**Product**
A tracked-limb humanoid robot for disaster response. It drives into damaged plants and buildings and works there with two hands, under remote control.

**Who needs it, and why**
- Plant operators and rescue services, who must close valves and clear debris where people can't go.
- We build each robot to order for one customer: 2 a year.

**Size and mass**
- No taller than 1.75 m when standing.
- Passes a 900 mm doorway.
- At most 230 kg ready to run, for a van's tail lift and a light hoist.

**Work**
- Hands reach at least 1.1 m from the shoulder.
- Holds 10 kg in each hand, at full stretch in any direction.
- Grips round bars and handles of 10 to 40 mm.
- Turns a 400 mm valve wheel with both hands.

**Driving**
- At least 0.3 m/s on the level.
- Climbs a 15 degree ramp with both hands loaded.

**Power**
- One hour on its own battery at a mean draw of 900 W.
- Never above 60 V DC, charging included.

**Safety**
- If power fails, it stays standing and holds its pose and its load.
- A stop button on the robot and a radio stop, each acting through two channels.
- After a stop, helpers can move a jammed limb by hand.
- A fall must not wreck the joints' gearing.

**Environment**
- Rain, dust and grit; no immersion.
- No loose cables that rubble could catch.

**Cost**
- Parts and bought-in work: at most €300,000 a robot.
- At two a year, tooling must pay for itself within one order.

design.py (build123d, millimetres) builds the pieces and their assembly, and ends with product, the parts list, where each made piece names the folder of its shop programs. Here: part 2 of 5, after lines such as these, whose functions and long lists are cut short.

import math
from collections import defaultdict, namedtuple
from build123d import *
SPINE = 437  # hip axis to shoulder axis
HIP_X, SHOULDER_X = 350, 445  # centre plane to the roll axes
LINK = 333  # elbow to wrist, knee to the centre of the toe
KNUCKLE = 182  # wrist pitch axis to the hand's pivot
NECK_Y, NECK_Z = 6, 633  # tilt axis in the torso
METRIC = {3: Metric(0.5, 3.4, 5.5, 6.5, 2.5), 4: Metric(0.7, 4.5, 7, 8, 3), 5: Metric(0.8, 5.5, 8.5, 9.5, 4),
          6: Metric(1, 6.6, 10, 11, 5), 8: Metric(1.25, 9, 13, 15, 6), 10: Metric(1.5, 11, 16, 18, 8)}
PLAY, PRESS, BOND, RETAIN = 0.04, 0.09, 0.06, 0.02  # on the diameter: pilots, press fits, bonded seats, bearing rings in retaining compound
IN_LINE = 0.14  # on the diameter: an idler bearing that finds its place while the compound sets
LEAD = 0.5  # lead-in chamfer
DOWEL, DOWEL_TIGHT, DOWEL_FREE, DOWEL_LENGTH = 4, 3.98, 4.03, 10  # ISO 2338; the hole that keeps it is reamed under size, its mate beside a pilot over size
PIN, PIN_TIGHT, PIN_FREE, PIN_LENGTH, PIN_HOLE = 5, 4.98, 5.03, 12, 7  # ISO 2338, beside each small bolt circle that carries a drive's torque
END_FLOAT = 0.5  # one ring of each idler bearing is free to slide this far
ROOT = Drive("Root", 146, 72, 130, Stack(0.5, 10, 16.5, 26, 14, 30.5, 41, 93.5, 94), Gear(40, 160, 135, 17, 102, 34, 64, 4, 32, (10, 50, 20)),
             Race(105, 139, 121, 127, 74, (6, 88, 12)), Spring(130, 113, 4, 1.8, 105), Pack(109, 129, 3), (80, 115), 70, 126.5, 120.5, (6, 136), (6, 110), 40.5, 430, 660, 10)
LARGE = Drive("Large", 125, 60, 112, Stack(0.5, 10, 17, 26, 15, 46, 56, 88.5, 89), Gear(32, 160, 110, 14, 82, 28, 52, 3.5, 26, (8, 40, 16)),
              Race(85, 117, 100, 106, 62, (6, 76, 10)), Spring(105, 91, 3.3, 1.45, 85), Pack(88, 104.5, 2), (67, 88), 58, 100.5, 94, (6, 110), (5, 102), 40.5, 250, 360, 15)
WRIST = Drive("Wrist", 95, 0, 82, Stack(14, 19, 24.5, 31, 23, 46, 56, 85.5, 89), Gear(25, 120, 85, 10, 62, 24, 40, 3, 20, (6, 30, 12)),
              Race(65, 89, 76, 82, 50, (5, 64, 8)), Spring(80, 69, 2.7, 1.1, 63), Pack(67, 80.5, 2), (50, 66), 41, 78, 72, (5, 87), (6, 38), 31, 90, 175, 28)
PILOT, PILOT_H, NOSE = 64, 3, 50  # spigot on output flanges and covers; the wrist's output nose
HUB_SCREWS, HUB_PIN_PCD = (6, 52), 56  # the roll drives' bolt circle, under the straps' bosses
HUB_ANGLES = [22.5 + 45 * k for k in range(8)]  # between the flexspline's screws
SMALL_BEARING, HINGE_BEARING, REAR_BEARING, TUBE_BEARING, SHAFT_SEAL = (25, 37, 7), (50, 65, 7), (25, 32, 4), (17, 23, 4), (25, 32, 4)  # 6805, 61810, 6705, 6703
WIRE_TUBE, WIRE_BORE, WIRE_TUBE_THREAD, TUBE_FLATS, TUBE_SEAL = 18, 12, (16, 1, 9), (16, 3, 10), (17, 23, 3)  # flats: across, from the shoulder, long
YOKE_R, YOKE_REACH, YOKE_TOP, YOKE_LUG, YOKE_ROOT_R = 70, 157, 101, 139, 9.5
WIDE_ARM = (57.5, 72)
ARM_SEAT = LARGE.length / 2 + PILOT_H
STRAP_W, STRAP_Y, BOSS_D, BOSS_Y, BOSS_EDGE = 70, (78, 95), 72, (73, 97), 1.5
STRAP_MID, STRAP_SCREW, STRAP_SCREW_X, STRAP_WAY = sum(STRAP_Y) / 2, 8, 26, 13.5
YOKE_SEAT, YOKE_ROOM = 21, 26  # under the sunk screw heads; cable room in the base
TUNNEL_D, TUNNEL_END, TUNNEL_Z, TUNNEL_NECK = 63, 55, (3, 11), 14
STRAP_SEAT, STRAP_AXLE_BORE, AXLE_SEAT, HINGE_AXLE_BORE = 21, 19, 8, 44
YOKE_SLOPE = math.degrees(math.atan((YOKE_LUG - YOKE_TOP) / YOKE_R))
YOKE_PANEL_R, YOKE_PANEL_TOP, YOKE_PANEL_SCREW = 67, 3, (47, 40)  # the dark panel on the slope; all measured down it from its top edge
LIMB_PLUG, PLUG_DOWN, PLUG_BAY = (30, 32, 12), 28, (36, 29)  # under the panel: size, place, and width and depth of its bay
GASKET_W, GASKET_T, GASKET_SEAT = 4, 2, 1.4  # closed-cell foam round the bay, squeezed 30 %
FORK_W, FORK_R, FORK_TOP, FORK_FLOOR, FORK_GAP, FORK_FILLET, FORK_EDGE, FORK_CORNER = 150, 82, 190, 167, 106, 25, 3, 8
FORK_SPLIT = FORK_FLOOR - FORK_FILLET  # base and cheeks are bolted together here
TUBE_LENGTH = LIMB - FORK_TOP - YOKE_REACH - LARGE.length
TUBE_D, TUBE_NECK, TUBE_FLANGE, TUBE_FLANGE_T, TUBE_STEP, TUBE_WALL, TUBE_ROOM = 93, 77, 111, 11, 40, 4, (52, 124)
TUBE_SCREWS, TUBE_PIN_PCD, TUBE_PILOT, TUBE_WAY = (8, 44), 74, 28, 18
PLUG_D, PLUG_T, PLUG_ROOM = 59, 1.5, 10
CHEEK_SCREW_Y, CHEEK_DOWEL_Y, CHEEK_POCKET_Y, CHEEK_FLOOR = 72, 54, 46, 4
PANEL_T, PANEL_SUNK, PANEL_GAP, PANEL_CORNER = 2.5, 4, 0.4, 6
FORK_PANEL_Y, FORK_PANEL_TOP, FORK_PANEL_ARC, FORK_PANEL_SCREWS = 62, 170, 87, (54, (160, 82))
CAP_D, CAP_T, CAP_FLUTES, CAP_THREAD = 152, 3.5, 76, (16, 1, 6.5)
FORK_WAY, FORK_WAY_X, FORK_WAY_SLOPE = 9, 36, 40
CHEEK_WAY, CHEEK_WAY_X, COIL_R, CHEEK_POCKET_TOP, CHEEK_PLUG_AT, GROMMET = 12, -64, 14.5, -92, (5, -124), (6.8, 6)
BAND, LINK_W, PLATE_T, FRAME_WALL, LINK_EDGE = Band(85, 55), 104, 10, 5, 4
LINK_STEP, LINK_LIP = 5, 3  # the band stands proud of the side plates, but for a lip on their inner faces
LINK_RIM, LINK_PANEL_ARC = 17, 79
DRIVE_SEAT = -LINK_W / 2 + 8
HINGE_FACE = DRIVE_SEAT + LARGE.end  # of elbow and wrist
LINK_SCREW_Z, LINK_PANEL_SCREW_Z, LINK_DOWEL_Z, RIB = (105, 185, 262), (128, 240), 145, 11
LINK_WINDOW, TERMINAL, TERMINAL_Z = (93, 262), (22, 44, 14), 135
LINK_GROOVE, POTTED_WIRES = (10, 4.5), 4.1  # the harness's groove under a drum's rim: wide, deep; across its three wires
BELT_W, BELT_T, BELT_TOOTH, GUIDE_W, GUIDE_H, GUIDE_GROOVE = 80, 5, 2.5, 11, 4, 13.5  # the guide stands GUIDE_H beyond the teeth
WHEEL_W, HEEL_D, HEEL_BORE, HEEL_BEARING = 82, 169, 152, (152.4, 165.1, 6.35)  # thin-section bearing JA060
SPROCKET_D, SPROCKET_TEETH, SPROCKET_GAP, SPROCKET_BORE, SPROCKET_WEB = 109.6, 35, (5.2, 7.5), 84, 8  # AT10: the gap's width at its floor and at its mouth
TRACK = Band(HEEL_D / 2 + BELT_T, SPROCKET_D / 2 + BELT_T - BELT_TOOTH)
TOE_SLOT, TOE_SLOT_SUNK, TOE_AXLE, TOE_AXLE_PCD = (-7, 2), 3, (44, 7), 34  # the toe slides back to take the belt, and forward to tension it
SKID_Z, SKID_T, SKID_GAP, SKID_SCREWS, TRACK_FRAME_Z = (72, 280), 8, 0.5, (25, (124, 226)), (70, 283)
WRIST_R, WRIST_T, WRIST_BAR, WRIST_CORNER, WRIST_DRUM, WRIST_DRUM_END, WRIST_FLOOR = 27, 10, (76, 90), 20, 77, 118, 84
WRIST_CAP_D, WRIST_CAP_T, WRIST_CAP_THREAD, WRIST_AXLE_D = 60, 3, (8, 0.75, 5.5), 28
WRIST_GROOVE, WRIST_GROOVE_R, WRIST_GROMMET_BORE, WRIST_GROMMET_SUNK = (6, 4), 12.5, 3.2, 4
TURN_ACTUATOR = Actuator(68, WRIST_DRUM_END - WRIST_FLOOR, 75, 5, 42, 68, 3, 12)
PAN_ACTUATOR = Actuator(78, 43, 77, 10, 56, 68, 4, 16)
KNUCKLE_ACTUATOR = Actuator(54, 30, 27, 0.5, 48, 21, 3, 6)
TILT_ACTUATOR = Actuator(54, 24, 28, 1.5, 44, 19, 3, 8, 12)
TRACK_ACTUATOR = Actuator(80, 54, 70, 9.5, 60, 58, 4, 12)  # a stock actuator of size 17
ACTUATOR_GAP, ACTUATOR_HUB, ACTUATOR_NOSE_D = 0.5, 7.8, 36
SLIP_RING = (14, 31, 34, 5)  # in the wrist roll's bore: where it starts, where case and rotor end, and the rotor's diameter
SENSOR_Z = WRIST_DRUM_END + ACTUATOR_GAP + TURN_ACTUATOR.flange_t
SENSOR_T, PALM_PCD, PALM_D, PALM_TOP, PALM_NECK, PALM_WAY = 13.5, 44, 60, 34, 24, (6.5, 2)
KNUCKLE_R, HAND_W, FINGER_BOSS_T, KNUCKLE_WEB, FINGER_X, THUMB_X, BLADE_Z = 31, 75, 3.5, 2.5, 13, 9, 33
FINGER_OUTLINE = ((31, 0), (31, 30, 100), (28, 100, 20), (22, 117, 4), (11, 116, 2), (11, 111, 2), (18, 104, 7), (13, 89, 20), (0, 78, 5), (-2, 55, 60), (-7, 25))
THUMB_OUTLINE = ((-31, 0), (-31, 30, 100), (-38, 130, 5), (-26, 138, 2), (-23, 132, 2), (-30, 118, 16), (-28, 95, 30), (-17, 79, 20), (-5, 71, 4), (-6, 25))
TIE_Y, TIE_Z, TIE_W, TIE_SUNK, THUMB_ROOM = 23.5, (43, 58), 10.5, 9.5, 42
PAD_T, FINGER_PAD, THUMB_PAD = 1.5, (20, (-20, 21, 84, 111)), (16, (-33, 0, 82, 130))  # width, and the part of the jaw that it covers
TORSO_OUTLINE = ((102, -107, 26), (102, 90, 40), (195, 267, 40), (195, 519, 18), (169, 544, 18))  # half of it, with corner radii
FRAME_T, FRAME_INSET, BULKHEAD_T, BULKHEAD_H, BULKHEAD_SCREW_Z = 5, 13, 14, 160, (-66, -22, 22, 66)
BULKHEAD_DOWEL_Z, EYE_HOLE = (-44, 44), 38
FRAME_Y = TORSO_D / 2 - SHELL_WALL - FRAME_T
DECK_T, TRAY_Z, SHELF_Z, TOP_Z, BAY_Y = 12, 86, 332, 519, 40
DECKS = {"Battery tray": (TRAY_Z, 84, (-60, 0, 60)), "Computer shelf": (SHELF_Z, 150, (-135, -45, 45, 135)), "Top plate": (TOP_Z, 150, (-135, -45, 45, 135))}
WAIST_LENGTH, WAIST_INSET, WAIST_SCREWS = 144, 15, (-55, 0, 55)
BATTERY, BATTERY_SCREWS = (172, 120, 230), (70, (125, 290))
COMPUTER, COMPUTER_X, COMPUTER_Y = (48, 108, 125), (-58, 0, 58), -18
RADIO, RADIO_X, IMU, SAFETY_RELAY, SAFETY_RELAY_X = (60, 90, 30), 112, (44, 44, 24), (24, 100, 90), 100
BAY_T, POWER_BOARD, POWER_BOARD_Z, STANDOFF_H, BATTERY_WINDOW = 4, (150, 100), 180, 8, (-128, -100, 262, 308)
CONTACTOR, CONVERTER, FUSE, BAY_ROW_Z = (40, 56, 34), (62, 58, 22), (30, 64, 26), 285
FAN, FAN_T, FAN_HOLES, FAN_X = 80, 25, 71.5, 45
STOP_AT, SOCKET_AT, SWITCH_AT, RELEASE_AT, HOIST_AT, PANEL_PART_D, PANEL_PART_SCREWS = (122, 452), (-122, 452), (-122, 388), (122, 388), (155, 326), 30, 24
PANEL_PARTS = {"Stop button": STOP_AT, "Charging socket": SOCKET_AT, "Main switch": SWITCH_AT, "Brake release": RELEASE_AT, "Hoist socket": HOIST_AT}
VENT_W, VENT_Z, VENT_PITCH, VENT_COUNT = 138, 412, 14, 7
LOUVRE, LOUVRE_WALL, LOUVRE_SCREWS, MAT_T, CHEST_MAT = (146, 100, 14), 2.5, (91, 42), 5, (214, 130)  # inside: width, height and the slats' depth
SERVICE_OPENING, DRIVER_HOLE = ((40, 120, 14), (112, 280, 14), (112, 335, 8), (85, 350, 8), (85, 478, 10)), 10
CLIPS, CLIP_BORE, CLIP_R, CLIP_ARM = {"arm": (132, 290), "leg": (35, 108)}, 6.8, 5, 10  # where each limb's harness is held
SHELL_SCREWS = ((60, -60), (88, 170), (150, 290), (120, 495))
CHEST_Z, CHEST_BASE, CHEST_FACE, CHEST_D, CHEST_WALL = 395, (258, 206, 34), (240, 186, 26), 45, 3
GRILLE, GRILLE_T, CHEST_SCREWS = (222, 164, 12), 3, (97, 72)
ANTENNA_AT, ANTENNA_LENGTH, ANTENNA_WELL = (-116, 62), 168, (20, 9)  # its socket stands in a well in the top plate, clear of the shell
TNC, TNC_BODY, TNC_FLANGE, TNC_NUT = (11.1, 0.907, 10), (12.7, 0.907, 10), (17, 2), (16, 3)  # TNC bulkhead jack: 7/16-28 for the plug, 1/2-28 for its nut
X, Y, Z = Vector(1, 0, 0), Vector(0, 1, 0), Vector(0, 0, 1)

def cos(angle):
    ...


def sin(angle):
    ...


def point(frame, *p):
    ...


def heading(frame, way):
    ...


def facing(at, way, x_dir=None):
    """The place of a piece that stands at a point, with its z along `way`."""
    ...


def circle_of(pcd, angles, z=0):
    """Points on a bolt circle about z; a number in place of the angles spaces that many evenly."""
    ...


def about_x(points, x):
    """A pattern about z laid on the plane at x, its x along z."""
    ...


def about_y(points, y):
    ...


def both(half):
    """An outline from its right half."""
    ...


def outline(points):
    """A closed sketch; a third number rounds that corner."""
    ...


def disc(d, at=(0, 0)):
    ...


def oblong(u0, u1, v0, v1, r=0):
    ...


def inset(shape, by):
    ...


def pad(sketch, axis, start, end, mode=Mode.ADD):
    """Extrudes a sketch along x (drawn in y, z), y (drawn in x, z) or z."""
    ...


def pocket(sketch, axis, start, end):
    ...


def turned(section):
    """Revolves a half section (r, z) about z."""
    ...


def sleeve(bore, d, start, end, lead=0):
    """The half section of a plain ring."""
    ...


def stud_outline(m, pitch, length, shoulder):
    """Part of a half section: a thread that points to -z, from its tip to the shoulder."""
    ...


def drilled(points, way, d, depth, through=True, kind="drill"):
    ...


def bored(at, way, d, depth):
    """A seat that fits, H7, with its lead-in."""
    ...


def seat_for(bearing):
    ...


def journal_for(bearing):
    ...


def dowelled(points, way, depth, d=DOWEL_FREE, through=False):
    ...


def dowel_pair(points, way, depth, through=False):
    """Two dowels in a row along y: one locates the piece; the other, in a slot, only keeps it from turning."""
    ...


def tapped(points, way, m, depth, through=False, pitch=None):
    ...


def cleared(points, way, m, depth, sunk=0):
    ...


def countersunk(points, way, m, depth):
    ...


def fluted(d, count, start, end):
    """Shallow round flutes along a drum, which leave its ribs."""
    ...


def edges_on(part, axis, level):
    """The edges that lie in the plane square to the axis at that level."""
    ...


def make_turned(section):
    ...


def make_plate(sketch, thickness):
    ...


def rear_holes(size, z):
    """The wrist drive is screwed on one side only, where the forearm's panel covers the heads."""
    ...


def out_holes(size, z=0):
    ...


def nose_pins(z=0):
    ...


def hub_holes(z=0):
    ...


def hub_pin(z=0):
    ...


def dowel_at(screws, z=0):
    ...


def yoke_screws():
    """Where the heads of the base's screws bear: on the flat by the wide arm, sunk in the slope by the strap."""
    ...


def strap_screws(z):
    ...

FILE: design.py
def yoke_side():
    """The yoke seen along x."""
    inner, outer = WIDE_ARM
    return outline([(outer, -YOKE_REACH), (outer, YOKE_R), (inner, YOKE_R), (inner, -YOKE_TOP, YOKE_ROOT_R), (0, -YOKE_TOP), (-YOKE_R, -YOKE_LUG, YOKE_ROOT_R),
                    (-STRAP_Y[1], -YOKE_LUG), (-STRAP_Y[1], -YOKE_REACH)])


def slope_frame():
    """On the yoke's slope, at the middle of its top edge; y runs up it."""
    return Pos(0, 0, -YOKE_TOP) * Rot(YOKE_SLOPE, 0, 0)


def yoke_panel_outline(gap=0):
    with BuildSketch() as panel:
        Circle(YOKE_PANEL_R - gap)
        add(oblong(-YOKE_R, YOKE_R, -YOKE_PANEL_TOP - gap, YOKE_R), mode=Mode.SUBTRACT)
        fillet(panel.vertices().group_by(Axis.Y)[-1], PANEL_CORNER + 0.5 - gap)
    return panel.sketch


def yoke_panel_screws(z):
    return [Vector(s * YOKE_PANEL_SCREW[0], -YOKE_PANEL_SCREW[1], z) for s in (-1, 1)]


def make_yoke_panel():
    with BuildPart() as panel:
        pad(yoke_panel_outline(PANEL_GAP), Z, 0, PANEL_T)
        countersunk(yoke_panel_screws(PANEL_T), Z, 3, PANEL_T)
    return panel.part


def plug_bay(more=0):
    half = PLUG_BAY[0] / 2 + more
    return oblong(-half, half, -PLUG_DOWN - half, half - PLUG_DOWN, PANEL_CORNER + 0.5 + more)


def make_yoke_gasket():
    return make_plate(plug_bay(GASKET_W - 0.2) - plug_bay(), GASKET_T)


def make_limb_plug():
    return make_plate(oblong(-LIMB_PLUG[0] / 2, LIMB_PLUG[0] / 2, -LIMB_PLUG[1] / 2, LIMB_PLUG[1] / 2, 3), LIMB_PLUG[2])


def make_yoke():
    inner, outer = WIDE_ARM
    with BuildSketch() as plan:
        Circle(YOKE_R)
        add(oblong(-YOKE_R, YOKE_R, 0, outer))
        add(oblong(-STRAP_W / 2, STRAP_W / 2, -STRAP_Y[1], 0))
        fillet(plan.vertices().filter_by(lambda v: -YOKE_R < v.Y < -1), YOKE_ROOT_R)
    with BuildSketch() as face:
        Circle(YOKE_R)
        add(oblong(-YOKE_R, YOKE_R, -YOKE_REACH, 0))
    with BuildSketch() as tunnel:
        with Locations((0, -TUNNEL_END / 2)):
            SlotCenterToCenter(TUNNEL_END, TUNNEL_D, rotation=90)
    with BuildPart() as yoke:
        pad(yoke_side(), X, -YOKE_R, YOKE_R)
        pad(plan.sketch, Z, -YOKE_REACH, YOKE_R, Mode.INTERSECT)
        pad(face.sketch, Y, -STRAP_Y[1], outer, Mode.INTERSECT)
        fillet(edges_on(yoke, Y, outer).filter_by(lambda e: e.center().Z > 1 - YOKE_REACH), 5)
        # wide arm: pilot for the drum, idler bearing, screws under the other strap's boss
        bored(Y * inner, -Y, PILOT, ARM_SEAT - inner)
        pocket(disc(SMALL_BEARING[1] - 4), Y, inner, outer)
        bored(Y * outer, Y, seat_for(SMALL_BEARING), SMALL_BEARING[2])
        cleared(about_y(hub_holes(), outer), Y, HUB_SCREWS[0], outer - ARM_SEAT, sunk=6.5)
        dowelled(about_y(hub_pin(), outer), Y, outer - ARM_SEAT, PIN_FREE, through=True)
        # base: pilot and cable room, with a tunnel out to the strap
        bored(Z * -YOKE_REACH, -Z, PILOT, YOKE_ROOM)
        pocket(tunnel.sketch, Z, *(z - YOKE_REACH for z in TUNNEL_Z))
        pocket(oblong(-TUNNEL_NECK / 2, TUNNEL_NECK / 2, -TUNNEL_END - TUNNEL_NECK / 2, 0, TUNNEL_NECK / 2 - 0.5), Z, -YOKE_REACH, TUNNEL_Z[1] - YOKE_REACH)
        drilled([Vector(0, -STRAP_MID, -YOKE_LUG)], Z, STRAP_WAY, YOKE_REACH - YOKE_LUG - TUNNEL_Z[0], kind="flat")
        cleared([Vector(p.X, p.Y, -YOKE_REACH) for p in yoke_screws()], -Z, ROOT.out_screws[0], YOKE_REACH - YOKE_TOP)
        drilled([Vector(p.X, p.Y, -YOKE_TOP) for p in yoke_screws() if p.Y < 0], Z, METRIC[6].sink, YOKE_REACH - YOKE_TOP - YOKE_SEAT, kind="flat")
        dowelled(dowel_at(ROOT.out_screws, -YOKE_REACH), -Z, 6)
        cleared(strap_screws(-YOKE_REACH), -Z, STRAP_SCREW, YOKE_REACH - YOKE_LUG, sunk=STRAP_SCREW + 1)
        # the dark panel's seat, and under it the bay of the harness's plug
        slope = slope_frame()
        extrude(slope * yoke_panel_outline(), -PANEL_T, mode=Mode.SUBTRACT)
        extrude(slope * plug_bay(GASKET_W), -PANEL_T - GASKET_SEAT, mode=Mode.SUBTRACT)
        extrude(slope * plug_bay(), -PLUG_BAY[1], mode=Mode.SUBTRACT)
        tapped([point(slope, p) for p in yoke_panel_screws(-PANEL_T)], heading(slope, Z), 3, 7)
    return yoke.part


def make_strap():
    """The narrow arm: it carries the idler axle and, inside, the harness. Axle and bearing locate it before its foot is screwed down, on flange sealant."""
    with BuildPart() as strap:
        pad(oblong(-STRAP_W / 2, STRAP_W / 2, -YOKE_LUG, 0), Y, -STRAP_Y[0], -STRAP_Y[1])
        pad(disc(BOSS_D), Y, -BOSS_Y[0], -BOSS_Y[1])
        fillet(edges_on(strap, Y, -BOSS_Y[1]), BOSS_EDGE)
        bored(Y * -BOSS_Y[0], Y, SMALL_BEARING[0], STRAP_SEAT)
        drilled([Vector(0, -STRAP_MID, -YOKE_LUG)], -Z, STRAP_WAY, YOKE_LUG - 8, through=False)
        tapped(strap_screws(-YOKE_LUG), -Z, STRAP_SCREW, 23)
    return strap.part


def axle_section(bearing, bore, seat):
    """A hollow axle: pressed into its arm below z = 0, a shoulder in the gap, and above it the idler bearing's journal."""
    (d, _, width), shoulder = bearing, 1 - END_FLOAT
    return [(bore / 2, 0.5 - seat, 0.3), ((d + PRESS) / 2, 0.5 - seat, LEAD), ((d + PRESS) / 2, 0), (d / 2 + 1.5, 0), (d / 2 + 1.5, shoulder),
            (journal_for(bearing) / 2, shoulder), (journal_for(bearing) / 2, 1 + width, LEAD), (bore / 2, 1 + width, 0.3)]


def strap_axle_slot():
    """The level at which the slot for the harness ends."""
    return BOSS_Y[0] - STRAP_MID + STRAP_WAY / 2


def make_strap_axle():
    with BuildPart() as axle:
        turned(axle_section(SMALL_BEARING, STRAP_AXLE_BORE, STRAP_SEAT))
        pocket(oblong(0, SMALL_BEARING[0], -STRAP_WAY / 2, STRAP_WAY / 2), Z, -STRAP_SEAT, strap_axle_slot())
    return axle.part


def make_hinge_axle():
    return make_turned(axle_section(HINGE_BEARING, HINGE_AXLE_BORE, AXLE_SEAT))


# ================================================================ limb tube and fork

def tube_section():
    r, neck, pilot, (mouth, floor) = TUBE_D / 2, TUBE_NECK / 2, (TUBE_PILOT - PLAY) / 2, TUBE_ROOM
    return [(PILOT / 2, 0, LEAD), (TUBE_FLANGE / 2, 0, 0.3), (TUBE_FLANGE / 2, TUBE_FLANGE_T, 1), (neck, TUBE_FLANGE_T, 1), (neck, TUBE_STEP), (r, TUBE_STEP + r - neck),
            (r, TUBE_LENGTH, LEAD), (pilot, TUBE_LENGTH), (pilot, TUBE_LENGTH + PILOT_H, LEAD), (TUBE_WAY / 2, TUBE_LENGTH + PILOT_H, 1), (TUBE_WAY / 2, floor),
            (r - TUBE_WALL, floor), (r - TUBE_WALL, mouth), (PILOT / 2, mouth)]


def tube_holes(z):
    return circle_of(TUBE_SCREWS[1], (30, 90, 150, 210, 270, 330), z)


def tube_pin(z):
    return circle_of(TUBE_PIN_PCD, [0], z)


def make_limb_tube():
    with BuildPart() as tube:
        turned(tube_section())
        cleared(out_holes(LARGE), -Z, LARGE.out_screws[0], TUBE_FLANGE_T)
        dowelled(dowel_at(LARGE.out_screws), -Z, 6)
        tapped(tube_holes(TUBE_LENGTH), Z, TUBE_SCREWS[0], 18)
        dowelled(tube_pin(TUBE_LENGTH), Z, PIN_HOLE, PIN_TIGHT)
    return tube.part


def fork_panel_outline(gap=0):
    with BuildSketch() as panel:
        add(oblong(gap - FORK_PANEL_Y, FORK_PANEL_Y - gap, gap - FORK_PANEL_TOP, 0))
        Circle(FORK_PANEL_ARC + gap, mode=Mode.SUBTRACT)
        fillet(panel.vertices().group_by(Axis.Y)[0], PANEL_CORNER + 2 - gap)
        fillet(panel.vertices().group_by(Axis.Y)[-1], PANEL_CORNER / 2 + 0.5 - gap)
    return panel.sketch


def fork_panel_screws(x, rows=slice(None)):
    y, heights = FORK_PANEL_SCREWS
    return [Vector(x, s * y, -z) for z in heights[rows] for s in (-1, 1)]


def cheek_pocket():
    """Behind the panel, through base and cheek."""
    return oblong(-CHEEK_POCKET_Y, CHEEK_POCKET_Y, 3 - FORK_PANEL_TOP, CHEEK_POCKET_TOP, 7)


def cheek_holes(side, y, z):
    return [Vector(side * (FORK_W + FORK_GAP) / 4, s * y, z) for s in (-1, 1)]


def fork_way():
    """Mouth and direction of the slanted cable hole from the tube to the idler cheek."""
    return Vector(-FORK_WAY_X, 0, -FORK_TOP), Vector(-cos(FORK_WAY_SLOPE), 0, sin(FORK_WAY_SLOPE))


def make_fork_base():
    half, floor = FORK_W / 2, FORK_W / 2 - PANEL_SUNK
    mouth, slant = fork_way()
    with BuildPart() as base:
        pad(outline(both([(FORK_R, -FORK_TOP, FORK_CORNER), (FORK_R, -FORK_SPLIT)])), X, -half, half)
        for side in (-1, 1):
            fillet(edges_on(base, X, side * half).filter_by(lambda e: e.center().Z < -FORK_SPLIT - 1), FORK_EDGE)
        pocket(oblong(-FORK_GAP / 2, FORK_GAP / 2, -FORK_FLOOR, 0, FORK_FILLET), Y, -FORK_R, FORK_R)
        for side in (-1, 1):
            pocket(fork_panel_outline(), X, side * half, side * floor)
            pocket(cheek_pocket(), X, side * half, side * (FORK_GAP / 2 + CHEEK_FLOOR))
            tapped(fork_panel_screws(side * floor, slice(1)), X * side, 3, 7)
            cleared(cheek_holes(side, CHEEK_SCREW_Y, -FORK_TOP), -Z, 6, FORK_TOP - FORK_SPLIT, sunk=14)
            dowelled(cheek_holes(side, CHEEK_DOWEL_Y, -FORK_SPLIT), Z, 6, DOWEL_TIGHT)
        # the tube's pilot and screws, which a plug hides, and the cable's way
        bored(Z * -FORK_TOP, -Z, TUBE_PILOT, 11)
        pocket(oblong(-FORK_WAY_X - 6, 0, -FORK_WAY / 2, FORK_WAY / 2, 4), Z, -FORK_TOP, 11 - FORK_TOP)
        drilled([mouth - slant * 6], -slant, FORK_WAY, 47, kind="flat")
        bored(Z * -FORK_FLOOR, Z, PLUG_D, PLUG_ROOM)
        cleared(tube_holes(-FORK_TOP), -Z, TUBE_SCREWS[0], FORK_TOP - FORK_FLOOR)
        dowelled(tube_pin(-FORK_TOP), -Z, PIN_HOLE, PIN_FREE)
    return base.part


def plug_section():
    """Its boss stands between the screw heads."""
    r, boss = (PLUG_D + PRESS) / 2, TUBE_PILOT / 2
    return [(0, -6), (boss, -6, LEAD), (boss, 0), (r, 0, 0.3), (r, PLUG_T, 0.4), (0, PLUG_T)]


def make_fork_plug():
    return make_turned(plug_section())


def cheek_blank(side):
    """What both cheeks share: outline, panel seat, and the joint to the base."""
    inner, outer = side * FORK_GAP / 2, side * FORK_W / 2
    with BuildSketch() as shape:
        Circle(FORK_R)
        add(oblong(-FORK_R, FORK_R, -FORK_SPLIT, 0))
    with BuildPart() as cheek:
        pad(shape.sketch, X, inner, outer)
        fillet(edges_on(cheek, X, outer).filter_by(lambda e: e.center().Z > 1 - FORK_SPLIT), FORK_EDGE)
        pocket(fork_panel_outline(), X, outer, outer - side * PANEL_SUNK)
        pocket(cheek_pocket(), X, outer, inner + side * CHEEK_FLOOR)
        tapped(fork_panel_screws(outer - side * PANEL_SUNK, slice(1, 2)), X * side, 3, 7)
        tapped(cheek_holes(side, CHEEK_SCREW_Y, -FORK_SPLIT), -Z, 6, 18)
        dowel_pair(cheek_holes(side, CHEEK_DOWEL_Y, -FORK_SPLIT), -Z, 6)
    return cheek.part


def hinge_holes(points, x):
    """A drive's pattern on a hinge: its x runs across the link."""
    return [Vector(x, -p.X, p.Y) for p in points]


def cheek_screw(size):
    """How deep the heads of the screws into the output flange are sunk, and their length."""
    return (6.5, 12) if size is ROOT else (8, 16)


def make_drive_cheek(size):
    outer, face = FORK_W / 2, DRIVE_SEAT + size.end
    with BuildPart() as cheek:
        add(cheek_blank(1))
        pocket(disc(size.drum + 2), X, FORK_GAP / 2, face)
        bored(X * face, -X, PILOT, PILOT_H + 0.5)
        cleared(hinge_holes(out_holes(size), outer), X, size.out_screws[0], outer - face, sunk=cheek_screw(size)[0])
        dowelled(hinge_holes(dowel_at(size.out_screws), face), -X, 6)
        tapped([Vector(outer, 0, 0)], X, CAP_THREAD[0], outer - face - PILOT_H - 0.5, through=True, pitch=CAP_THREAD[1])
    return cheek.part


def cheek_way():
    return [Vector(CHEEK_WAY_X, COIL_R, CHEEK_POCKET_TOP)]


def make_idler_cheek():
    inner, outer = -FORK_GAP / 2, -FORK_W / 2
    with BuildPart() as cheek:
        add(cheek_blank(-1))
        bored(X * inner, X, HINGE_BEARING[0], AXLE_SEAT)
        tapped([Vector(outer, 0, 0)], -X, CAP_THREAD[0], CAP_THREAD[2], through=True, pitch=CAP_THREAD[1])
        # the harness runs through a sealing grommet into a closed chamber, and coils up there and in the hollow axle
        pocket(disc(HINGE_AXLE_BORE), X, inner, outer + CAP_THREAD[2])
        drilled(cheek_way(), -Z, CHEEK_WAY, -CHEEK_POCKET_TOP - 6, through=False)
    return cheek.part


def make_grommet():
    return make_turned(sleeve(GROMMET[0], CHEEK_WAY + 0.8, -GROMMET[1], 0))


def cap_section(d, thickness, thread):
    """A cap stands on z = 0 and screws in, with thread sealant, by a stud of its own."""
    return [(0, -thread[2]), *stud_outline(*thread, 0), (d / 2, 0), (d / 2, thickness, LEAD), (0, thickness)]


def make_hinge_cap():
    with BuildPart() as cap:
        turned(cap_section(CAP_D, CAP_T, CAP_THREAD))
        fluted(CAP_D, CAP_FLUTES, 0, CAP_T)
    return cap.part


def make_wrist_cap():
    return make_turned(cap_section(WRIST_CAP_D, WRIST_CAP_T, WRIST_CAP_THREAD))


def flat_holes(points):
    """Points of a side face, as they lie on the flat panel."""
    return [Vector(p.Y, p.Z, PANEL_T) for p in points]


def make_fork_panel():
    """It is set in on flange sealant, as are the forearm's panels."""
    with BuildPart() as panel:
        pad(fork_panel_outline(PANEL_GAP), Z, 0, PANEL_T)
        countersunk(flat_holes(fork_panel_screws(0)), Z, 3, PANEL_T)
    return panel.part


# ================================================================ forearm and lower leg

def taper(band):
    return math.degrees(math.asin((band.hub - band.toe) / LINK))


def link_outline(less=0, band=BAND):
    hub, toe, slope = band.hub - less, band.toe - less, taper(band)
    with BuildSketch() as shape:
        Circle(hub)
        add(disc(2 * toe, (0, LINK)))
        add(outline(both([(hub * cos(slope), hub * sin(slope)), (toe * cos(slope), LINK + toe * sin(slope))])))
    return shape.sketch


def link_half_width(z):
    return (BAND.hub - z * sin(taper(BAND))) / cos(taper(BAND))


def link_screws(x, levels=LINK_SCREW_Z):
    return [Vector(x, s * round(link_half_width(z) - LINK_RIM - 8), z) for z in levels for s in (-1, 1)]


def link_panel_screws(x):
    return [Vector(x, s * round(link_half_width(z) - LINK_RIM - 7), z) for z in LINK_PANEL_SCREW_Z for s in (-1, 1)]


def link_dowels(x):
    return link_screws(x, [LINK_DOWEL_Z])


def link_panel_outline(gap=0):
    with BuildSketch() as panel:
        add(link_outline(LINK_RIM + gap))
        Circle(LINK_PANEL_ARC + gap, mode=Mode.SUBTRACT)
        fillet(panel.vertices().group_by(Axis.Y)[0], PANEL_CORNER / 2 + 0.5 - gap)
    return panel.sketch


def frame_blank(shape, room):
    """A wall round a room, between the side plates. Each screw and each dowel stands in a rib."""
    half, wall = LINK_W / 2 - PLATE_T, room.face().outer_wire()
    with BuildSketch() as hollow:
        add(room)
        for p in link_screws(0) + link_dowels(0):
            add(oblong(p.Y - math.copysign(RIB / 2, p.Y), math.copysign(BAND.hub + RIB, p.Y), p.Z - RIB / 2, p.Z + RIB / 2, RIB / 2 - 0.5), mode=Mode.SUBTRACT)
        fillet(hollow.vertices().filter_by(lambda v: wall.distance_to(v) < 1e-3 and min(v.distance_to(w) for w in wall.vertices()) > 1e-3), 6.5)
    with BuildPart() as frame:
        pad(shape, X, -half, half)
        pocket(hollow.sketch, X, -half, half)
        for side in (-1, 1):
            tapped(link_screws(side * half), X * side, 5, 12)
            dowelled(link_dowels(side * half), X * side, 7, DOWEL_TIGHT)
    return frame.part


def make_link_frame():
    return frame_blank(link_outline(), link_outline(FRAME_WALL))


def side_plate_blank(side, size, window_z=LINK_WINDOW):
    """The lower leg's lip stays under its belt."""
    inner, outer = side * (LINK_W / 2 - PLATE_T), side * LINK_W / 2
    floor = outer - side * PANEL_SUNK
    window = [(link_half_width(z) - LINK_RIM - 17, z, 10) for z in window_z]
    with BuildPart() as plate:
        pad(link_outline(LINK_STEP), X, inner, outer)
        fillet(edges_on(plate, X, outer), LINK_EDGE)
        pad(link_outline(BELT_T + 0.5, TRACK) if size is ROOT else link_outline(), X, inner, inner + side * LINK_LIP)
        pocket(link_panel_outline(), X, outer, floor)
        pocket(outline(both(window)), X, outer, inner)
        countersunk(link_screws(floor), X * side, 5, PLATE_T - PANEL_SUNK)
        tapped(link_panel_screws(floor), X * side, 3, PLATE_T - PANEL_SUNK, through=True)
        dowel_pair(link_dowels(inner), -X * side, PLATE_T - PANEL_SUNK, through=True)
    return plate.part


def toe_screws(pcd, x):
    return [p + Z * LINK for p in about_x(circle_of(pcd, (45, 135, 225, 315)), x)]


def toe_slots(side, pcd):
    """Under the panel."""
    floor, (back, forward) = side * (LINK_W / 2 - PANEL_SUNK), TOE_SLOT
    for p in toe_screws(pcd, 0):
        for r, depth in ((METRIC[5].sink / 2 + 0.5, TOE_SLOT_SUNK), (METRIC[5].clear / 2, PLATE_T - PANEL_SUNK)):
            with BuildSketch() as slot, Locations((p.Y, p.Z + (back + forward) / 2)):
                SlotCenterToCenter(forward - back, 2 * r, rotation=90)
            pocket(slot.sketch, X, floor, floor - side * depth)


def wrist_screws(x):
    return [p + Z * LINK for p in about_x(rear_holes(WRIST, 0), x)]


def box_screws(size, z):
    """Two screws on the diagonal of a bought box's foot."""
    return [Vector(s * (size[0] / 2 - 7), s * (size[1] / 2 - 7), z) for s in (-1, 1)]


def terminal_frame():
    """The fused terminal block of wrist and hand, or of the track."""
    return facing((PLATE_T - LINK_W / 2, 0, TERMINAL_Z), X, Y)


def terminal_screws():
    return [point(terminal_frame(), p) for p in box_screws(TERMINAL, PANEL_SUNK - PLATE_T)]


def make_seat_plate(size):
    """The side plate that the drives' housings are screwed to, on flange sealant: the elbow's and the wrist's, or the knee's and the track's."""
    inner, outer, way = PLATE_T - LINK_W / 2, -LINK_W / 2, LINK_GROOVE[0] / 2
    with BuildPart() as plate:
        add(side_plate_blank(-1, size, (TERMINAL_Z + TERMINAL[1] / 2 + 6, LINK_WINDOW[1])))
        pocket(disc(size.drum + 0.1), X, inner, DRIVE_SEAT)
        pocket(disc(HINGE_BEARING[1] - 4), X, inner, outer)
        bored(X * outer, -X, seat_for(HINGE_BEARING), HINGE_BEARING[2])
        countersunk(hinge_holes(rear_holes(size, 0), outer), -X, size.rear_screws[0], DRIVE_SEAT - outer)
        # the harness passes under both drives' rims, and through its terminal block between them
        countersunk(terminal_screws(), -X, 4, PLATE_T - PANEL_SUNK)
        pocket(oblong(-way, way, 36, TERMINAL_Z - TERMINAL[1] / 2 - 7 if size is ROOT else size.drum / 2 + 14, 4), X, inner, DRIVE_SEAT - LINK_GROOVE[1])
        if size is ROOT:
            toe_slots(-1, TRACK_ACTUATOR.back_pcd)
            pocket(oblong(-way, way, LINK_WINDOW[1] - 8, LINK - 8, 4), X, inner, outer)
        else:
            pad(disc(NOSE, (0, LINK)), X, inner, outer)
            pocket(disc(WRIST.drum + 0.1, (0, LINK)), X, inner, DRIVE_SEAT)
            pocket(disc(SMALL_BEARING[1] - 4, (0, LINK)), X, inner, outer)
            bored((outer, 0, LINK), -X, SMALL_BEARING[1] + IN_LINE, SMALL_BEARING[2])
            countersunk(wrist_screws(outer + PANEL_SUNK), -X, WRIST.rear_screws[0], DRIVE_SEAT - outer - PANEL_SUNK)
            pocket(oblong(-way, way, LINK_WINDOW[1] - 8, LINK - NOSE / 2 - 3, 4), X, inner, outer)
    return plate.part


def make_knee_potting():
    """Silicone fills the groove round the wires under the knee drum's rim, and keeps out what the track carries round."""
    with BuildPart() as potting:
        pad(oblong(DRIVE_SEAT - LINK_GROOVE[1], DRIVE_SEAT, -LINK_GROOVE[0] / 2, LINK_GROOVE[0] / 2), Z, ROOT.rear / 2, ROOT.drum / 2)
        pocket(disc(POTTED_WIRES, (DRIVE_SEAT - LINK_GROOVE[1] / 2, 0)), Z, ROOT.rear / 2, ROOT.drum / 2)
    return potting.part


def make_open_plate(size):
    """The side plate that the drives' outputs look through."""
    inner, outer = LINK_W / 2 - PLATE_T, LINK_W / 2
    with BuildPart() as plate:
        add(side_plate_blank(1, size))
        pocket(disc(size.drum + 1), X, inner, outer)
        if size is ROOT:
            toe_slots(1, TOE_AXLE_PCD)
        else:
            pocket(disc(WRIST.drum + 0.4, (0, LINK)), X, inner, HINGE_FACE - WRIST.stack.front + 0.5)
            pocket(disc(NOSE + 1, (0, LINK)), X, inner, outer)
    return plate.part


def make_link_panel(wrist):
    with BuildPart() as panel:
        pad(link_panel_outline(PANEL_GAP), Z, 0, PANEL_T)
        if wrist:
            pocket(disc(NOSE + 1, (0, LINK)), Z, 0, PANEL_T)
        countersunk(flat_holes(link_panel_screws(0)), Z, 3, PANEL_T)
    return panel.part


# ================================================================ track

def make_track_belt():
    with BuildPart() as belt:
        pad(link_outline(0, TRACK) - link_outline(BELT_T, TRACK), X, -BELT_W / 2, BELT_W / 2)
        pocket(disc(SPROCKET_D, (0, LINK)), X, -BELT_W / 2, BELT_W / 2)
        pad(link_outline(1, TRACK) - link_outline(BELT_T + GUIDE_H, TRACK), X, -GUIDE_W / 2, GUIDE_W / 2)
    return belt.part


def guide_groove(r, depth):
    """Part of a wheel's half section, with z rising."""
    return [(r, -GUIDE_GROOVE / 2), (r - depth, -GUIDE_GROOVE / 2), (r - depth, GUIDE_GROOVE / 2), (r, GUIDE_GROOVE / 2)]


def heel_wheel_section():
    """The belt's teeth ride on it. Its shoulders touch the bearings' outer rings only."""
    r, half, seat = HEEL_D / 2, WHEEL_W / 2, seat_for(HEEL_BEARING) / 2
    floor = half - HEEL_BEARING[2]
    end = [(r, half, 0.3), (seat, half, 0.3), (seat, floor), (seat - 2, floor), (seat - 2, floor - 1), (HEEL_BORE / 2, floor - 1)]
    return [*guide_groove(r, GUIDE_H + 0.5), *end, *((p[0], -p[1], *p[2:]) for p in reversed(end))]


def make_heel_wheel():
    return make_turned(heel_wheel_section())


def heel_ring_section():
    """Bonded on the knee drive's drum, against a side plate at z = 0."""
    bore, journal, gap = (ROOT.drum + BOND) / 2, journal_for(HEEL_BEARING) / 2, LINK_W / 2 - PLATE_T - WHEEL_W / 2
    top = gap + HEEL_BEARING[2]
    return [(bore, 0, 0.3), (journal + 1.5, 0), (journal + 1.5, gap - END_FLOAT), (journal, gap - END_FLOAT), (journal, top, 0.3), (bore, top, 0.3)]


def make_heel_ring():
    return make_turned(heel_ring_section())


def sprocket_web():
    """Where it bears on the track actuator's output."""
    return PLATE_T - LINK_W / 2 + actuator_face(TRACK_ACTUATOR)


def sprocket_outline():
    """The corners of its teeth."""
    r, (floor, mouth) = SPROCKET_D / 2, SPROCKET_GAP
    tip = math.sqrt(r ** 2 - mouth ** 2 / 4)
    gap = [(tip, -mouth / 2), (r - BELT_TOOTH, -floor / 2), (r - BELT_TOOTH, floor / 2), (tip, mouth / 2)]
    return [tuple(point(Rot(0, 0, 360 * k / SPROCKET_TEETH), *p))[:2] for k in range(SPROCKET_TEETH) for p in gap]


def sprocket_section(r=SPROCKET_D / 2):
    """A cup over the actuator, piloted on its output, with the seat of the outboard bearing."""
    half, bore, pilot, seat = WHEEL_W / 2, SPROCKET_BORE / 2, (TRACK_ACTUATOR.flange + PLAY) / 2, seat_for(SMALL_BEARING) / 2
    web, back = sprocket_web(), sprocket_web() + SPROCKET_WEB
    return [(bore, -half, LEAD), (r, -half), *guide_groove(r, r - SPROCKET_D / 2 + BELT_TOOTH + GUIDE_H + 0.5), (r, half), (bore, half, LEAD), (bore, back), (seat, back, LEAD),
            (seat, back - SMALL_BEARING[2]), (seat - 2, back - SMALL_BEARING[2]), (seat - 2, web), (pilot, web), (pilot, web - 2, LEAD), (bore, web - 2)]


def make_toe_sprocket():
    """From toothed bar."""
    with BuildPart() as sprocket:
        turned(sprocket_section(SPROCKET_D / 2 + 1))
        pad(outline(sprocket_outline()), Z, -WHEEL_W / 2, WHEEL_W / 2, Mode.INTERSECT)
        cleared(front_holes(TRACK_ACTUATOR, sprocket_web() + SPROCKET_WEB), Z, TRACK_ACTUATOR.screw, SPROCKET_WEB)
    return sprocket.part

def toe_axle_section():
    """It stands on the open plate at z = 0. Its screws are tightened last, when the bearing has found its place."""
    (d, flange), journal, shoulder = TOE_AXLE, journal_for(SMALL_BEARING) / 2, LINK_W / 2 - PLATE_T - sprocket_web() - SPROCKET_WEB - END_FLOAT
    tip = shoulder + END_FLOAT + SMALL_BEARING[2]
    return [(0, 0), (d / 2, 0, 0.3), (d / 2, flange, 0.3), (journal + 1.5, flange), (journal + 1.5, shoulder), (journal, shoulder), (journal, tip, LEAD), (0, tip)]


def make_toe_axle():
    with BuildPart() as axle:
        turned(toe_axle_section())
        tapped(circle_of(TOE_AXLE_PCD, (45, 135, 225, 315)), -Z, 5, TOE_AXLE[1], through=True)
    return axle.part


def skid_frame(side):
    """On a flank of the track frame, across from the heel's axis: z points at the belt, y along it."""
    out = Vector(0, side * cos(taper(TRACK)), sin(taper(TRACK)))
    return facing(out * (TRACK.hub - BELT_T - SKID_GAP - SKID_T), out, X * -side)


def skid_screws(z):
    return [Vector(s * SKID_SCREWS[0], y, z) for y in SKID_SCREWS[1] for s in (-1, 1)]


def make_skid():
    """It backs the belt between the wheels, on kerbs and rubble."""
    with BuildPart() as skid:
        pad(outline([(SKID_Z[0], 0), (SKID_Z[1], 0), (SKID_Z[1], SKID_T, 3), (SKID_Z[0], SKID_T, 3)]), X, -WHEEL_W / 2, WHEEL_W / 2)
        pocket(oblong(-GUIDE_GROOVE / 2, GUIDE_GROOVE / 2, 0, LINK), Z, SKID_T - GUIDE_H, SKID_T)
        cleared(skid_screws(SKID_T), Z, 4, SKID_T, sunk=5)
    return skid.part


def track_frame_outline(less=0):
    with BuildSketch() as shape:
        add(link_outline(BELT_T + SKID_GAP + SKID_T + less, TRACK))
        add(oblong(-HEEL_D, HEEL_D, TRACK_FRAME_Z[0] + less, TRACK_FRAME_Z[1] - less), mode=Mode.INTERSECT)
        Circle(HEEL_D / 2 + 2 + less, mode=Mode.SUBTRACT)
        add(disc(SPROCKET_D + 2 * (3 - TOE_SLOT[0] + less), (0, LINK)), mode=Mode.SUBTRACT)
    return shape.sketch


def make_track_frame():
    start, end = HEEL_D / 2 + 2 + FRAME_WALL, LINK_SCREW_Z[-1] - RIB / 2 - 1
    with BuildSketch() as room:
        add(track_frame_outline(FRAME_WALL))
        add(oblong(-HEEL_D, HEEL_D, LINK_SCREW_Z[0] + RIB / 2 + 1, end), mode=Mode.INTERSECT)
        add(oblong(-HEEL_D / 6, HEEL_D / 6, start, end))
        fillet(room.vertices(), 6.5)
    with BuildPart() as frame:
        add(frame_blank(track_frame_outline(), room.sketch))
        for side in (-1, 1):
            tapped([point(skid_frame(side), p) for p in skid_screws(0)], heading(skid_frame(side), Z), 4, FRAME_WALL, through=True)
    return frame.part


# ================================================================ wrist and hand

def back_holes(size, z=0):
    return circle_of(size.back_pcd, (45, 135, 225, 315), z)


def front_holes(size, z=0):
    return circle_of(size.front_pcd, {PAN_ACTUATOR: (72, 108, 252, 288), TURN_ACTUATOR: (0, 45, 90, 180, 270, 315), KNUCKLE_ACTUATOR: HUB_ANGLES, TRACK_ACTUATOR: HUB_ANGLES}.get(size, (45, 135, 225, 315)), z)


def actuator_face(size):
    return size.length + size.nose + ACTUATOR_GAP + size.flange_t


def make_actuator_case(size):
    """A small hollow actuator stands on z = 0, with its output on top."""
    top, hub = size.length + size.nose, size.case / 4 + 0.2
    nose = [(ACTUATOR_NOSE_D / 2, size.length), (ACTUATOR_NOSE_D / 2, top, LEAD)] if size.nose else []
    with BuildPart() as case:
        turned([(size.bore / 2, 0), (size.case / 2, 0, LEAD), (size.case / 2, size.length, LEAD), *nose, (hub, top), (hub, top - ACTUATOR_HUB - 0.2), (size.bore / 2, top - ACTUATOR_HUB - 0.2)])
        if size is TILT_ACTUATOR:
            cleared(back_holes(size), -Z, size.screw, size.length, sunk=6)
        else:
            tapped(back_holes(size), -Z, *((3, 6.5) if size is KNUCKLE_ACTUATOR else (5, 9)))
    return case.part


def make_actuator_output(size):
    hub, top, face = size.case / 4, size.length + size.nose, actuator_face(size)
    with BuildPart() as output:
        if size is KNUCKLE_ACTUATOR:
            turned(sleeve(size.bore, 2 * hub, top - ACTUATOR_HUB, face))
        else:
            turned([(size.bore / 2, top - ACTUATOR_HUB), (hub, top - ACTUATOR_HUB), (hub, top + ACTUATOR_GAP), (size.flange / 2, top + ACTUATOR_GAP), (size.flange / 2, face, 0.3), (size.bore / 2, face)])
        tapped(front_holes(size, face), Z, size.screw, 6 if size.case < 60 else size.flange_t, through=size.case > 60)
    return output.part


def make_slip_ring_case():
    (start, end, _, rotor), r, step = SLIP_RING, (TURN_ACTUATOR.bore - BOND) / 2, TURN_ACTUATOR.length - 8
    return make_turned([(0, start), (r, start), (r, step), (r - 0.5, step), (r - 0.5, end), (rotor / 2 + 0.05, end), (rotor / 2 + 0.05, start + 2), (0, start + 2)])


def make_slip_ring_rotor():
    start, _, end, rotor = SLIP_RING
    return make_turned([(0, start + 2.1), (rotor / 2, start + 2.1), (rotor / 2, end), (0, end)])


def wrist_groove():
    """The harness lies in a groove round the inside of the wrist fork."""
    x, z, r = HINGE_FACE + WRIST_GROOVE[1], WRIST_BAR[0] + WRIST_GROOVE[1], WRIST_GROOVE_R
    return outline([(x, -r + 2, r), (x, z, r), (-r, z, r), (-r, -r + 2, r)])


def make_wrist_grommet():
    """It shuts the wrist drive's bore against the open groove."""
    return make_turned(sleeve(WRIST_GROMMET_BORE, WIRE_BORE + 0.8, -GROMMET[1], 0))


def make_wrist_fork():
    inner, outer, (under, top) = HINGE_FACE, HINGE_FACE + WRIST_T, WRIST_BAR
    with BuildSketch() as side:
        Circle(WRIST_R)
        add(oblong(-WRIST_R, WRIST_R, 0, top))
    with BuildSketch() as waist:
        Circle(WRIST_DRUM / 2)
        Rectangle(2 * (outer - WRIST_CORNER), 2 * WRIST_R)
        fillet(waist.vertices().filter_by(lambda v: abs(v.X) < WRIST_DRUM / 2 - 1), YOKE_ROOT_R)
    with BuildPart() as fork:
        pad(outline(both([(outer, -WRIST_R), (outer, top, WRIST_CORNER)])), Y, -WRIST_R, WRIST_R)
        pad(side.sketch, X, -outer, outer, Mode.INTERSECT)
        pocket(oblong(-inner, inner, -2 * WRIST_R, under, YOKE_ROOT_R), Y, -WRIST_R, WRIST_R)
        pad(waist.sketch, Z, under, top)
        pad(disc(WRIST_DRUM), Z, top, WRIST_DRUM_END)
        pocket(disc(TURN_ACTUATOR.case + 0.1), Z, WRIST_FLOOR, WRIST_DRUM_END)
        pocket(wrist_groove(), Y, -WRIST_GROOVE[0] / 2, WRIST_GROOVE[0] / 2)
        drilled([Vector(0, 0, WRIST_FLOOR)], Z, 18, WRIST_FLOOR - under)
        countersunk(back_holes(TURN_ACTUATOR, under), -Z, 5, WRIST_FLOOR - under)
        countersunk(about_x(out_holes(WRIST), outer), X, WRIST.out_screws[0], WRIST_T)
        dowelled(about_x(nose_pins(), outer), X, WRIST_T, PIN_FREE, through=True)
        tapped([Vector(outer, 0, 0)], X, WRIST_CAP_THREAD[0], WRIST_T, through=True, pitch=WRIST_CAP_THREAD[1])
        bored(X * -outer, -X, WRIST_AXLE_D, WRIST_T + 1)
    return fork.part


def wrist_axle_section():
    plate = HINGE_FACE + WRIST_T - LINK_W / 2
    seat, neck, r = (WRIST_AXLE_D + PRESS) / 2, (WRIST_AXLE_D - 0.2) / 2, journal_for(SMALL_BEARING) / 2
    return [(0, 0), (seat, 0, 0.3), (seat, WRIST_T), (neck, WRIST_T + 1), (neck, plate - END_FLOAT), (r, plate - END_FLOAT), (r, plate + SMALL_BEARING[2], LEAD), (0, plate + SMALL_BEARING[2])]


def make_wrist_axle():
    with BuildPart() as axle:
        turned(wrist_axle_section())
        tapped([Vector(0, 0, 0)], -Z, WRIST_CAP_THREAD[0], 9, pitch=WRIST_CAP_THREAD[1])
    return axle.part


def palm_holes(z):
    return circle_of(PALM_PCD, (45, 135, 225, 315), z)


def make_force_sensor():
    with BuildPart() as sensor:
        turned(sleeve(TURN_ACTUATOR.bore, WRIST_DRUM, 0, SENSOR_T, LEAD))
        cleared(front_holes(TURN_ACTUATOR, SENSOR_T), Z, TURN_ACTUATOR.screw, SENSOR_T, sunk=6)
        cleared(palm_holes(0), -Z, 4, SENSOR_T, sunk=4.5)
    return sensor.part


def knuckle_cup(side):
    """The seat of a knuckle actuator, open toward that side."""
    web = side * (ACTUATOR_GAP + KNUCKLE_WEB)
    pocket(disc(KNUCKLE_ACTUATOR.case + 0.1), X, web, side * HAND_W / 2)
    countersunk(about_x(back_holes(KNUCKLE_ACTUATOR), side * ACTUATOR_GAP), -X * side, 3, KNUCKLE_WEB)
    drilled([Vector(side * ACTUATOR_GAP, 0, 0)], -X * side, 8, KNUCKLE_WEB)


def make_palm():
    foot, cup = SENSOR_Z + SENSOR_T - KNUCKLE, HAND_W / 2 - FINGER_BOSS_T - 1
    with BuildSketch() as lug:
        Circle(KNUCKLE_R)
        add(oblong(-PALM_NECK, PALM_NECK, -PALM_TOP, 0))
        fillet(lug.vertices().filter_by(lambda v: -PALM_TOP + 1 < v.Y < -1), 5.5)
    with BuildPart() as palm:
        pad(lug.sketch, X, -cup, -ACTUATOR_GAP)
        pad(disc(PALM_D), Z, foot, -PALM_TOP)
        knuckle_cup(-1)
        pocket(oblong(-PALM_WAY[0] / 2, PALM_WAY[0] / 2, -PALM_TOP, KNUCKLE_R), X, -cup, PALM_WAY[1] - cup)  # the way of a screw of the force sensor
        tapped(palm_holes(foot), -Z, 4, 8)
        drilled([Vector(-8, 0, foot)], -Z, 8, -foot - KNUCKLE_R + 8)
    return palm.part


def finger_outline(points):
    with BuildSketch() as shape:
        Circle(KNUCKLE_R)
        add(outline([(0, 0), *points]))
        fillet(shape.vertices().filter_by(lambda v: v.Y > 20 and abs(Vector(v).length - KNUCKLE_R) < 1e-3), 5.5)
    return shape.sketch


def tie_holes(x):
    return [Vector(x, TIE_Y, z) for z in TIE_Z]


def make_outer_finger(side):
    """The outer fingers are tied together; the one at -x sits on the bend actuator, the one at +x carries the middle finger."""
    outer, inner = side * HAND_W / 2, side * (HAND_W / 2 - FINGER_BOSS_T)
    with BuildSketch() as blade:
        add(finger_outline(FINGER_OUTLINE))
        add(oblong(-50, 50, -50, BLADE_Z), mode=Mode.SUBTRACT)
    with BuildPart() as finger:
        pad(finger_outline(FINGER_OUTLINE), X, inner, outer)
        pad(blade.sketch, X, side * FINGER_X, inner)
        countersunk(about_x(front_holes(KNUCKLE_ACTUATOR), outer), X * side, 3, FINGER_BOSS_T)
        if side > 0:
            pad(oblong(TIE_Y - TIE_W / 2, TIE_Y + TIE_W / 2, TIE_Z[0] - TIE_W / 2, TIE_Z[1] + TIE_W / 2, 5), X, -FINGER_X, FINGER_X)
            tapped(tie_holes(-FINGER_X), -X, 5, 12)
        else:
            cleared(tie_holes(outer), -X, 5, HAND_W / 2 - FINGER_X, sunk=TIE_SUNK)
    return finger.part


def make_middle_finger():
    with BuildSketch() as blade:
        add(finger_outline(THUMB_OUTLINE))
        Circle(THUMB_ROOM, mode=Mode.SUBTRACT)
    with BuildPart() as finger:
        pad(finger_outline(THUMB_OUTLINE), X, ACTUATOR_GAP, THUMB_X)
        pad(blade.sketch, X, -THUMB_X, ACTUATOR_GAP)
        pad(disc(2 * KNUCKLE_R), X, THUMB_X, HAND_W / 2 - FINGER_BOSS_T - 1)
        knuckle_cup(1)
    return finger.part


def make_jaw_pad(points, size):
    width, covered = size
    jaw = outline([(0, 0), *points])
    with BuildPart() as strip:
        pad((inset(jaw, -PAD_T) - jaw) & oblong(*covered), X, -width / 2, width / 2)
    return strip.part


# ================================================================ torso frame

def root_seat(reach):
    """How far from the centre plane a root drive's cover bears on its bulkhead."""
    return reach - YOKE_REACH - ROOT.length


ROOTS = {"shoulder": (SHOULDER_X, SPINE), "hip": (HIP_X, 0)}


def torso_outline(less=0):
    return inset(outline(both(TORSO_OUTLINE)), less) if less else outline(both(TORSO_OUTLINE))


def bulkhead_row(root, s, y, row=BULKHEAD_SCREW_Z):
    reach, z = ROOTS[root]
    return [Vector(s * (root_seat(reach) - BULKHEAD_T / 2), y, z + dz) for dz in row]


def bulkhead_screws(y, row=BULKHEAD_SCREW_Z):
    return [p for root in ROOTS for s in (-1, 1) for p in bulkhead_row(root, s, y, row)]


def deck_screws(name, y):
    z, _, row = DECKS[name]
    return [Vector(x, y, z + DECK_T / 2) for x in row]


def battery_screws(y):
    return [Vector(s * BATTERY_SCREWS[0], y, z) for z in BATTERY_SCREWS[1] for s in (-1, 1)]


def chest_screws(y):
    return [Vector(s * CHEST_SCREWS[0], y, CHEST_Z + t * CHEST_SCREWS[1]) for s in (-1, 1) for t in (-1, 1)]


def fan_screws(y):
    return [Vector(s * FAN_X + t * FAN_HOLES / 2, y, CHEST_Z + t * FAN_HOLES / 2) for s in (-1, 1) for t in (-1, 1)]


def shell_screws(y):
    return [Vector(s * x, y, z) for x, z in SHELL_SCREWS for s in (-1, 1)]


def louvre_screws(y):
    return [Vector(s * LOUVRE_SCREWS[0], y, VENT_Z + t * LOUVRE_SCREWS[1]) for s in (-1, 1) for t in (-1, 1)]


def eye_holes(y):
    return [Vector(s * (root_seat(SHOULDER_X) - BULKHEAD_T / 2), y, SPINE) for s in (-1, 1)]


def panel_part_screws(at, y):
    return [Vector(at[0], y, at[1] + dz) for dz in (-PANEL_PART_SCREWS, PANEL_PART_SCREWS)]


def waist_frame(side):
    """A rib along each slanted flank closes the frame into a box, against the arms' twist. Its outer face is z = 0."""
    low, high = (Vector(side * x, 0, z) for x, z, _ in TORSO_OUTLINE[1:3])
    along = (high - low).normalized()
    inward = along.cross(Y) * side
    return facing((low + high) / 2 + inward * WAIST_INSET, inward, along)


def waist_screws(side, y):
    return [point(waist_frame(side), x, 0, DECK_T / 2) + Y * y for x in WAIST_SCREWS]


def driver_holes(points, start, end):
    """A long driver reaches these screws from the back."""
    for p in points:
        pocket(disc(DRIVER_HOLE, (p.X, p.Z)), Y, start, end)


def make_frame_plate(side):
    """side -1: behind the chest, +1: at the back."""
    inner, outer, out = side * FRAME_Y, side * (FRAME_Y + FRAME_T), Y * side
    with BuildPart() as plate:
        pad(torso_outline(FRAME_INSET), Y, inner, outer)
        pocket(oblong(-42, 42, -62, 62, 14), Y, inner, outer)
        countersunk(bulkhead_screws(outer) + deck_screws("Top plate", outer) + waist_screws(-1, outer) + waist_screws(1, outer), out, 6, FRAME_T)
        if side < 0:
            pocket(oblong(-50, 50, 140, 275, 14), Y, inner, outer)
            for s in (-1, 1):
                pocket(disc(FAN - 4, (s * FAN_X, CHEST_Z)), Y, inner, outer)
            countersunk(deck_screws("Battery tray", outer) + deck_screws("Computer shelf", outer) + battery_screws(outer), out, 6, FRAME_T)
            dowelled(bulkhead_screws(outer, BULKHEAD_DOWEL_Z), out, FRAME_T, through=True)
            cleared(chest_screws(outer), out, 4, FRAME_T)
            tapped(fan_screws(outer), out, 4, FRAME_T, through=True)
        else:
            pocket(outline(both(SERVICE_OPENING)), Y, inner, outer)
            driver_holes([p for p in chest_screws(0) if p.Z > CHEST_Z] + [p for p in power_board_holes(0) if p.Z < POWER_BOARD_Z], inner, outer)
            tapped(shell_screws(outer) + louvre_screws(outer), out, 4, FRAME_T, through=True)
            cleared(eye_holes(outer), out, 8, FRAME_T)
            for at in PANEL_PARTS.values():
                pocket(disc(PANEL_PART_D + 1, at), Y, inner, outer)
                countersunk(panel_part_screws(at, outer), out, 4, FRAME_T)
    return plate.part


def make_waist_rib():
    half = WAIST_LENGTH / 2
    with BuildPart() as rib:
        pad(oblong(-half, half, -FRAME_Y, FRAME_Y), Z, 0, DECK_T)
        pocket(oblong(20 - half, half - 20, 26 - FRAME_Y, FRAME_Y - 26, 25), Z, 0, DECK_T)
        for side in (-1, 1):
            tapped([Vector(x, side * FRAME_Y, DECK_T / 2) for x in WAIST_SCREWS], Y * side, 6, 12.5)
    return rib.part


def make_bulkhead():
    """A root drive is screwed to the face z = 0; x runs up the torso."""
    with BuildPart() as bulkhead:
        pad(oblong(-BULKHEAD_H / 2, BULKHEAD_H / 2, -FRAME_Y, FRAME_Y), Z, 0, BULKHEAD_T)
        bored((0, 0, 0), -Z, PILOT, PILOT_H + 2)
        pocket(disc(ROOT.rear - 12), Z, PILOT_H + 1, BULKHEAD_T)
        cleared(rear_holes(ROOT, BULKHEAD_T), Z, ROOT.rear_screws[0], BULKHEAD_T)
        for side in (-1, 1):
            tapped([Vector(x, side * FRAME_Y, BULKHEAD_T / 2) for x in BULKHEAD_SCREW_Z], Y * side, 6, 12.5)
        tapped([Vector(0, FRAME_Y, BULKHEAD_T / 2)], Y, 8, 14)
        dowelled([Vector(x, -FRAME_Y, BULKHEAD_T / 2) for x in BULKHEAD_DOWEL_Z], -Y, 6, DOWEL_TIGHT)
    return bulkhead.part


def bay_screws(name, y):
    z, half, _ = DECKS[name]
    return [Vector(s * (half - 12), y, z + DECK_T / 2) for s in (-1, 1)]


def deck_units(name):
    """Name, size and place of the bought units that stand on a deck or hang under it."""
    hung = lambda x: facing((x, COMPUTER_Y, 0), -Z, X)
    return {"Battery tray": [("Inertial unit", IMU, hung(0))],
            "Computer shelf": [("Computer", COMPUTER, Pos(x, COMPUTER_Y, DECK_T)) for x in COMPUTER_X] + [("Safety relay", SAFETY_RELAY, Pos(SAFETY_RELAY_X, COMPUTER_Y, DECK_T))],
            "Top plate": [("Radio", RADIO, hung(-RADIO_X)), ("Network switch", RADIO, hung(RADIO_X))]}[name]


def make_deck(name):
    """A plate across the frame, with its underside on z = 0."""
    z, half, _ = DECKS[name]
    back, down = FRAME_Y if name == "Top plate" else BAY_Y, Z * -z
    with BuildPart() as deck:
        pad(oblong(-half, half, -FRAME_Y, back), Z, 0, DECK_T)
        tapped([p + down for p in deck_screws(name, -FRAME_Y)], -Y, 6, 12.5)
        for _, size, at in deck_units(name):
            cleared([point(at, p) for p in box_screws(size, -DECK_T)], heading(at, -Z), 4, DECK_T, sunk=5)
        if name == "Top plate":
            tapped([p + down for p in deck_screws(name, back)], Y, 6, 12.5)
            pocket(disc(PAN_ACTUATOR.bore + 2, (0, NECK_Y)), Z, 0, DECK_T)
            cleared([p + Y * NECK_Y for p in back_holes(PAN_ACTUATOR)], -Z, 5, DECK_T)
            pocket(disc(ANTENNA_WELL[0], ANTENNA_AT), Z, DECK_T - ANTENNA_WELL[1], DECK_T)
            pocket(disc(TNC_BODY[0] + 0.3, ANTENNA_AT), Z, 0, DECK_T)
            for s in (-1, 1):
                pocket(oblong(s * 48, s * 78, -62, 40, 7), Z, 0, DECK_T)
        else:
            tapped([p + down for p in bay_screws(name, back)], Y, 5, 11)
        if name == "Battery tray":
            for s in (-1, 1):
                pocket(oblong(s * 30, s * 72, -60, 20, 7), Z, 0, DECK_T)
        if name == "Computer shelf":
            for start, end in ((-138, -92), (SAFETY_RELAY_X + SAFETY_RELAY[0] / 2 + 4, 138)):
                pocket(oblong(start, end, -60, 20, 7), Z, 0, DECK_T)
    return deck.part


def power_board_holes(y):
    return [Vector(s * (POWER_BOARD[0] / 2 - 5), y, POWER_BOARD_Z + t * (POWER_BOARD[1] / 2 - 5)) for s in (-1, 1) for t in (-1, 1)]


BAY_UNITS = (("Main fuse", FUSE, -78), ("Contactor", CONTACTOR, -36), ("Contactor", CONTACTOR, 12), ("Converter", CONVERTER, 76))


def bay_unit_frame(x):
    return facing((x, BAY_Y + BAY_T, BAY_ROW_Z), Y, X)


def bay_unit_screws(size, x):
    return [point(bay_unit_frame(x), p) for p in box_screws(size, -BAY_T)]


def clip_screws(y):
    return [Vector(s * (x + CLIP_ARM), y, z) for x, z in CLIPS.values() for s in (-1, 1)]
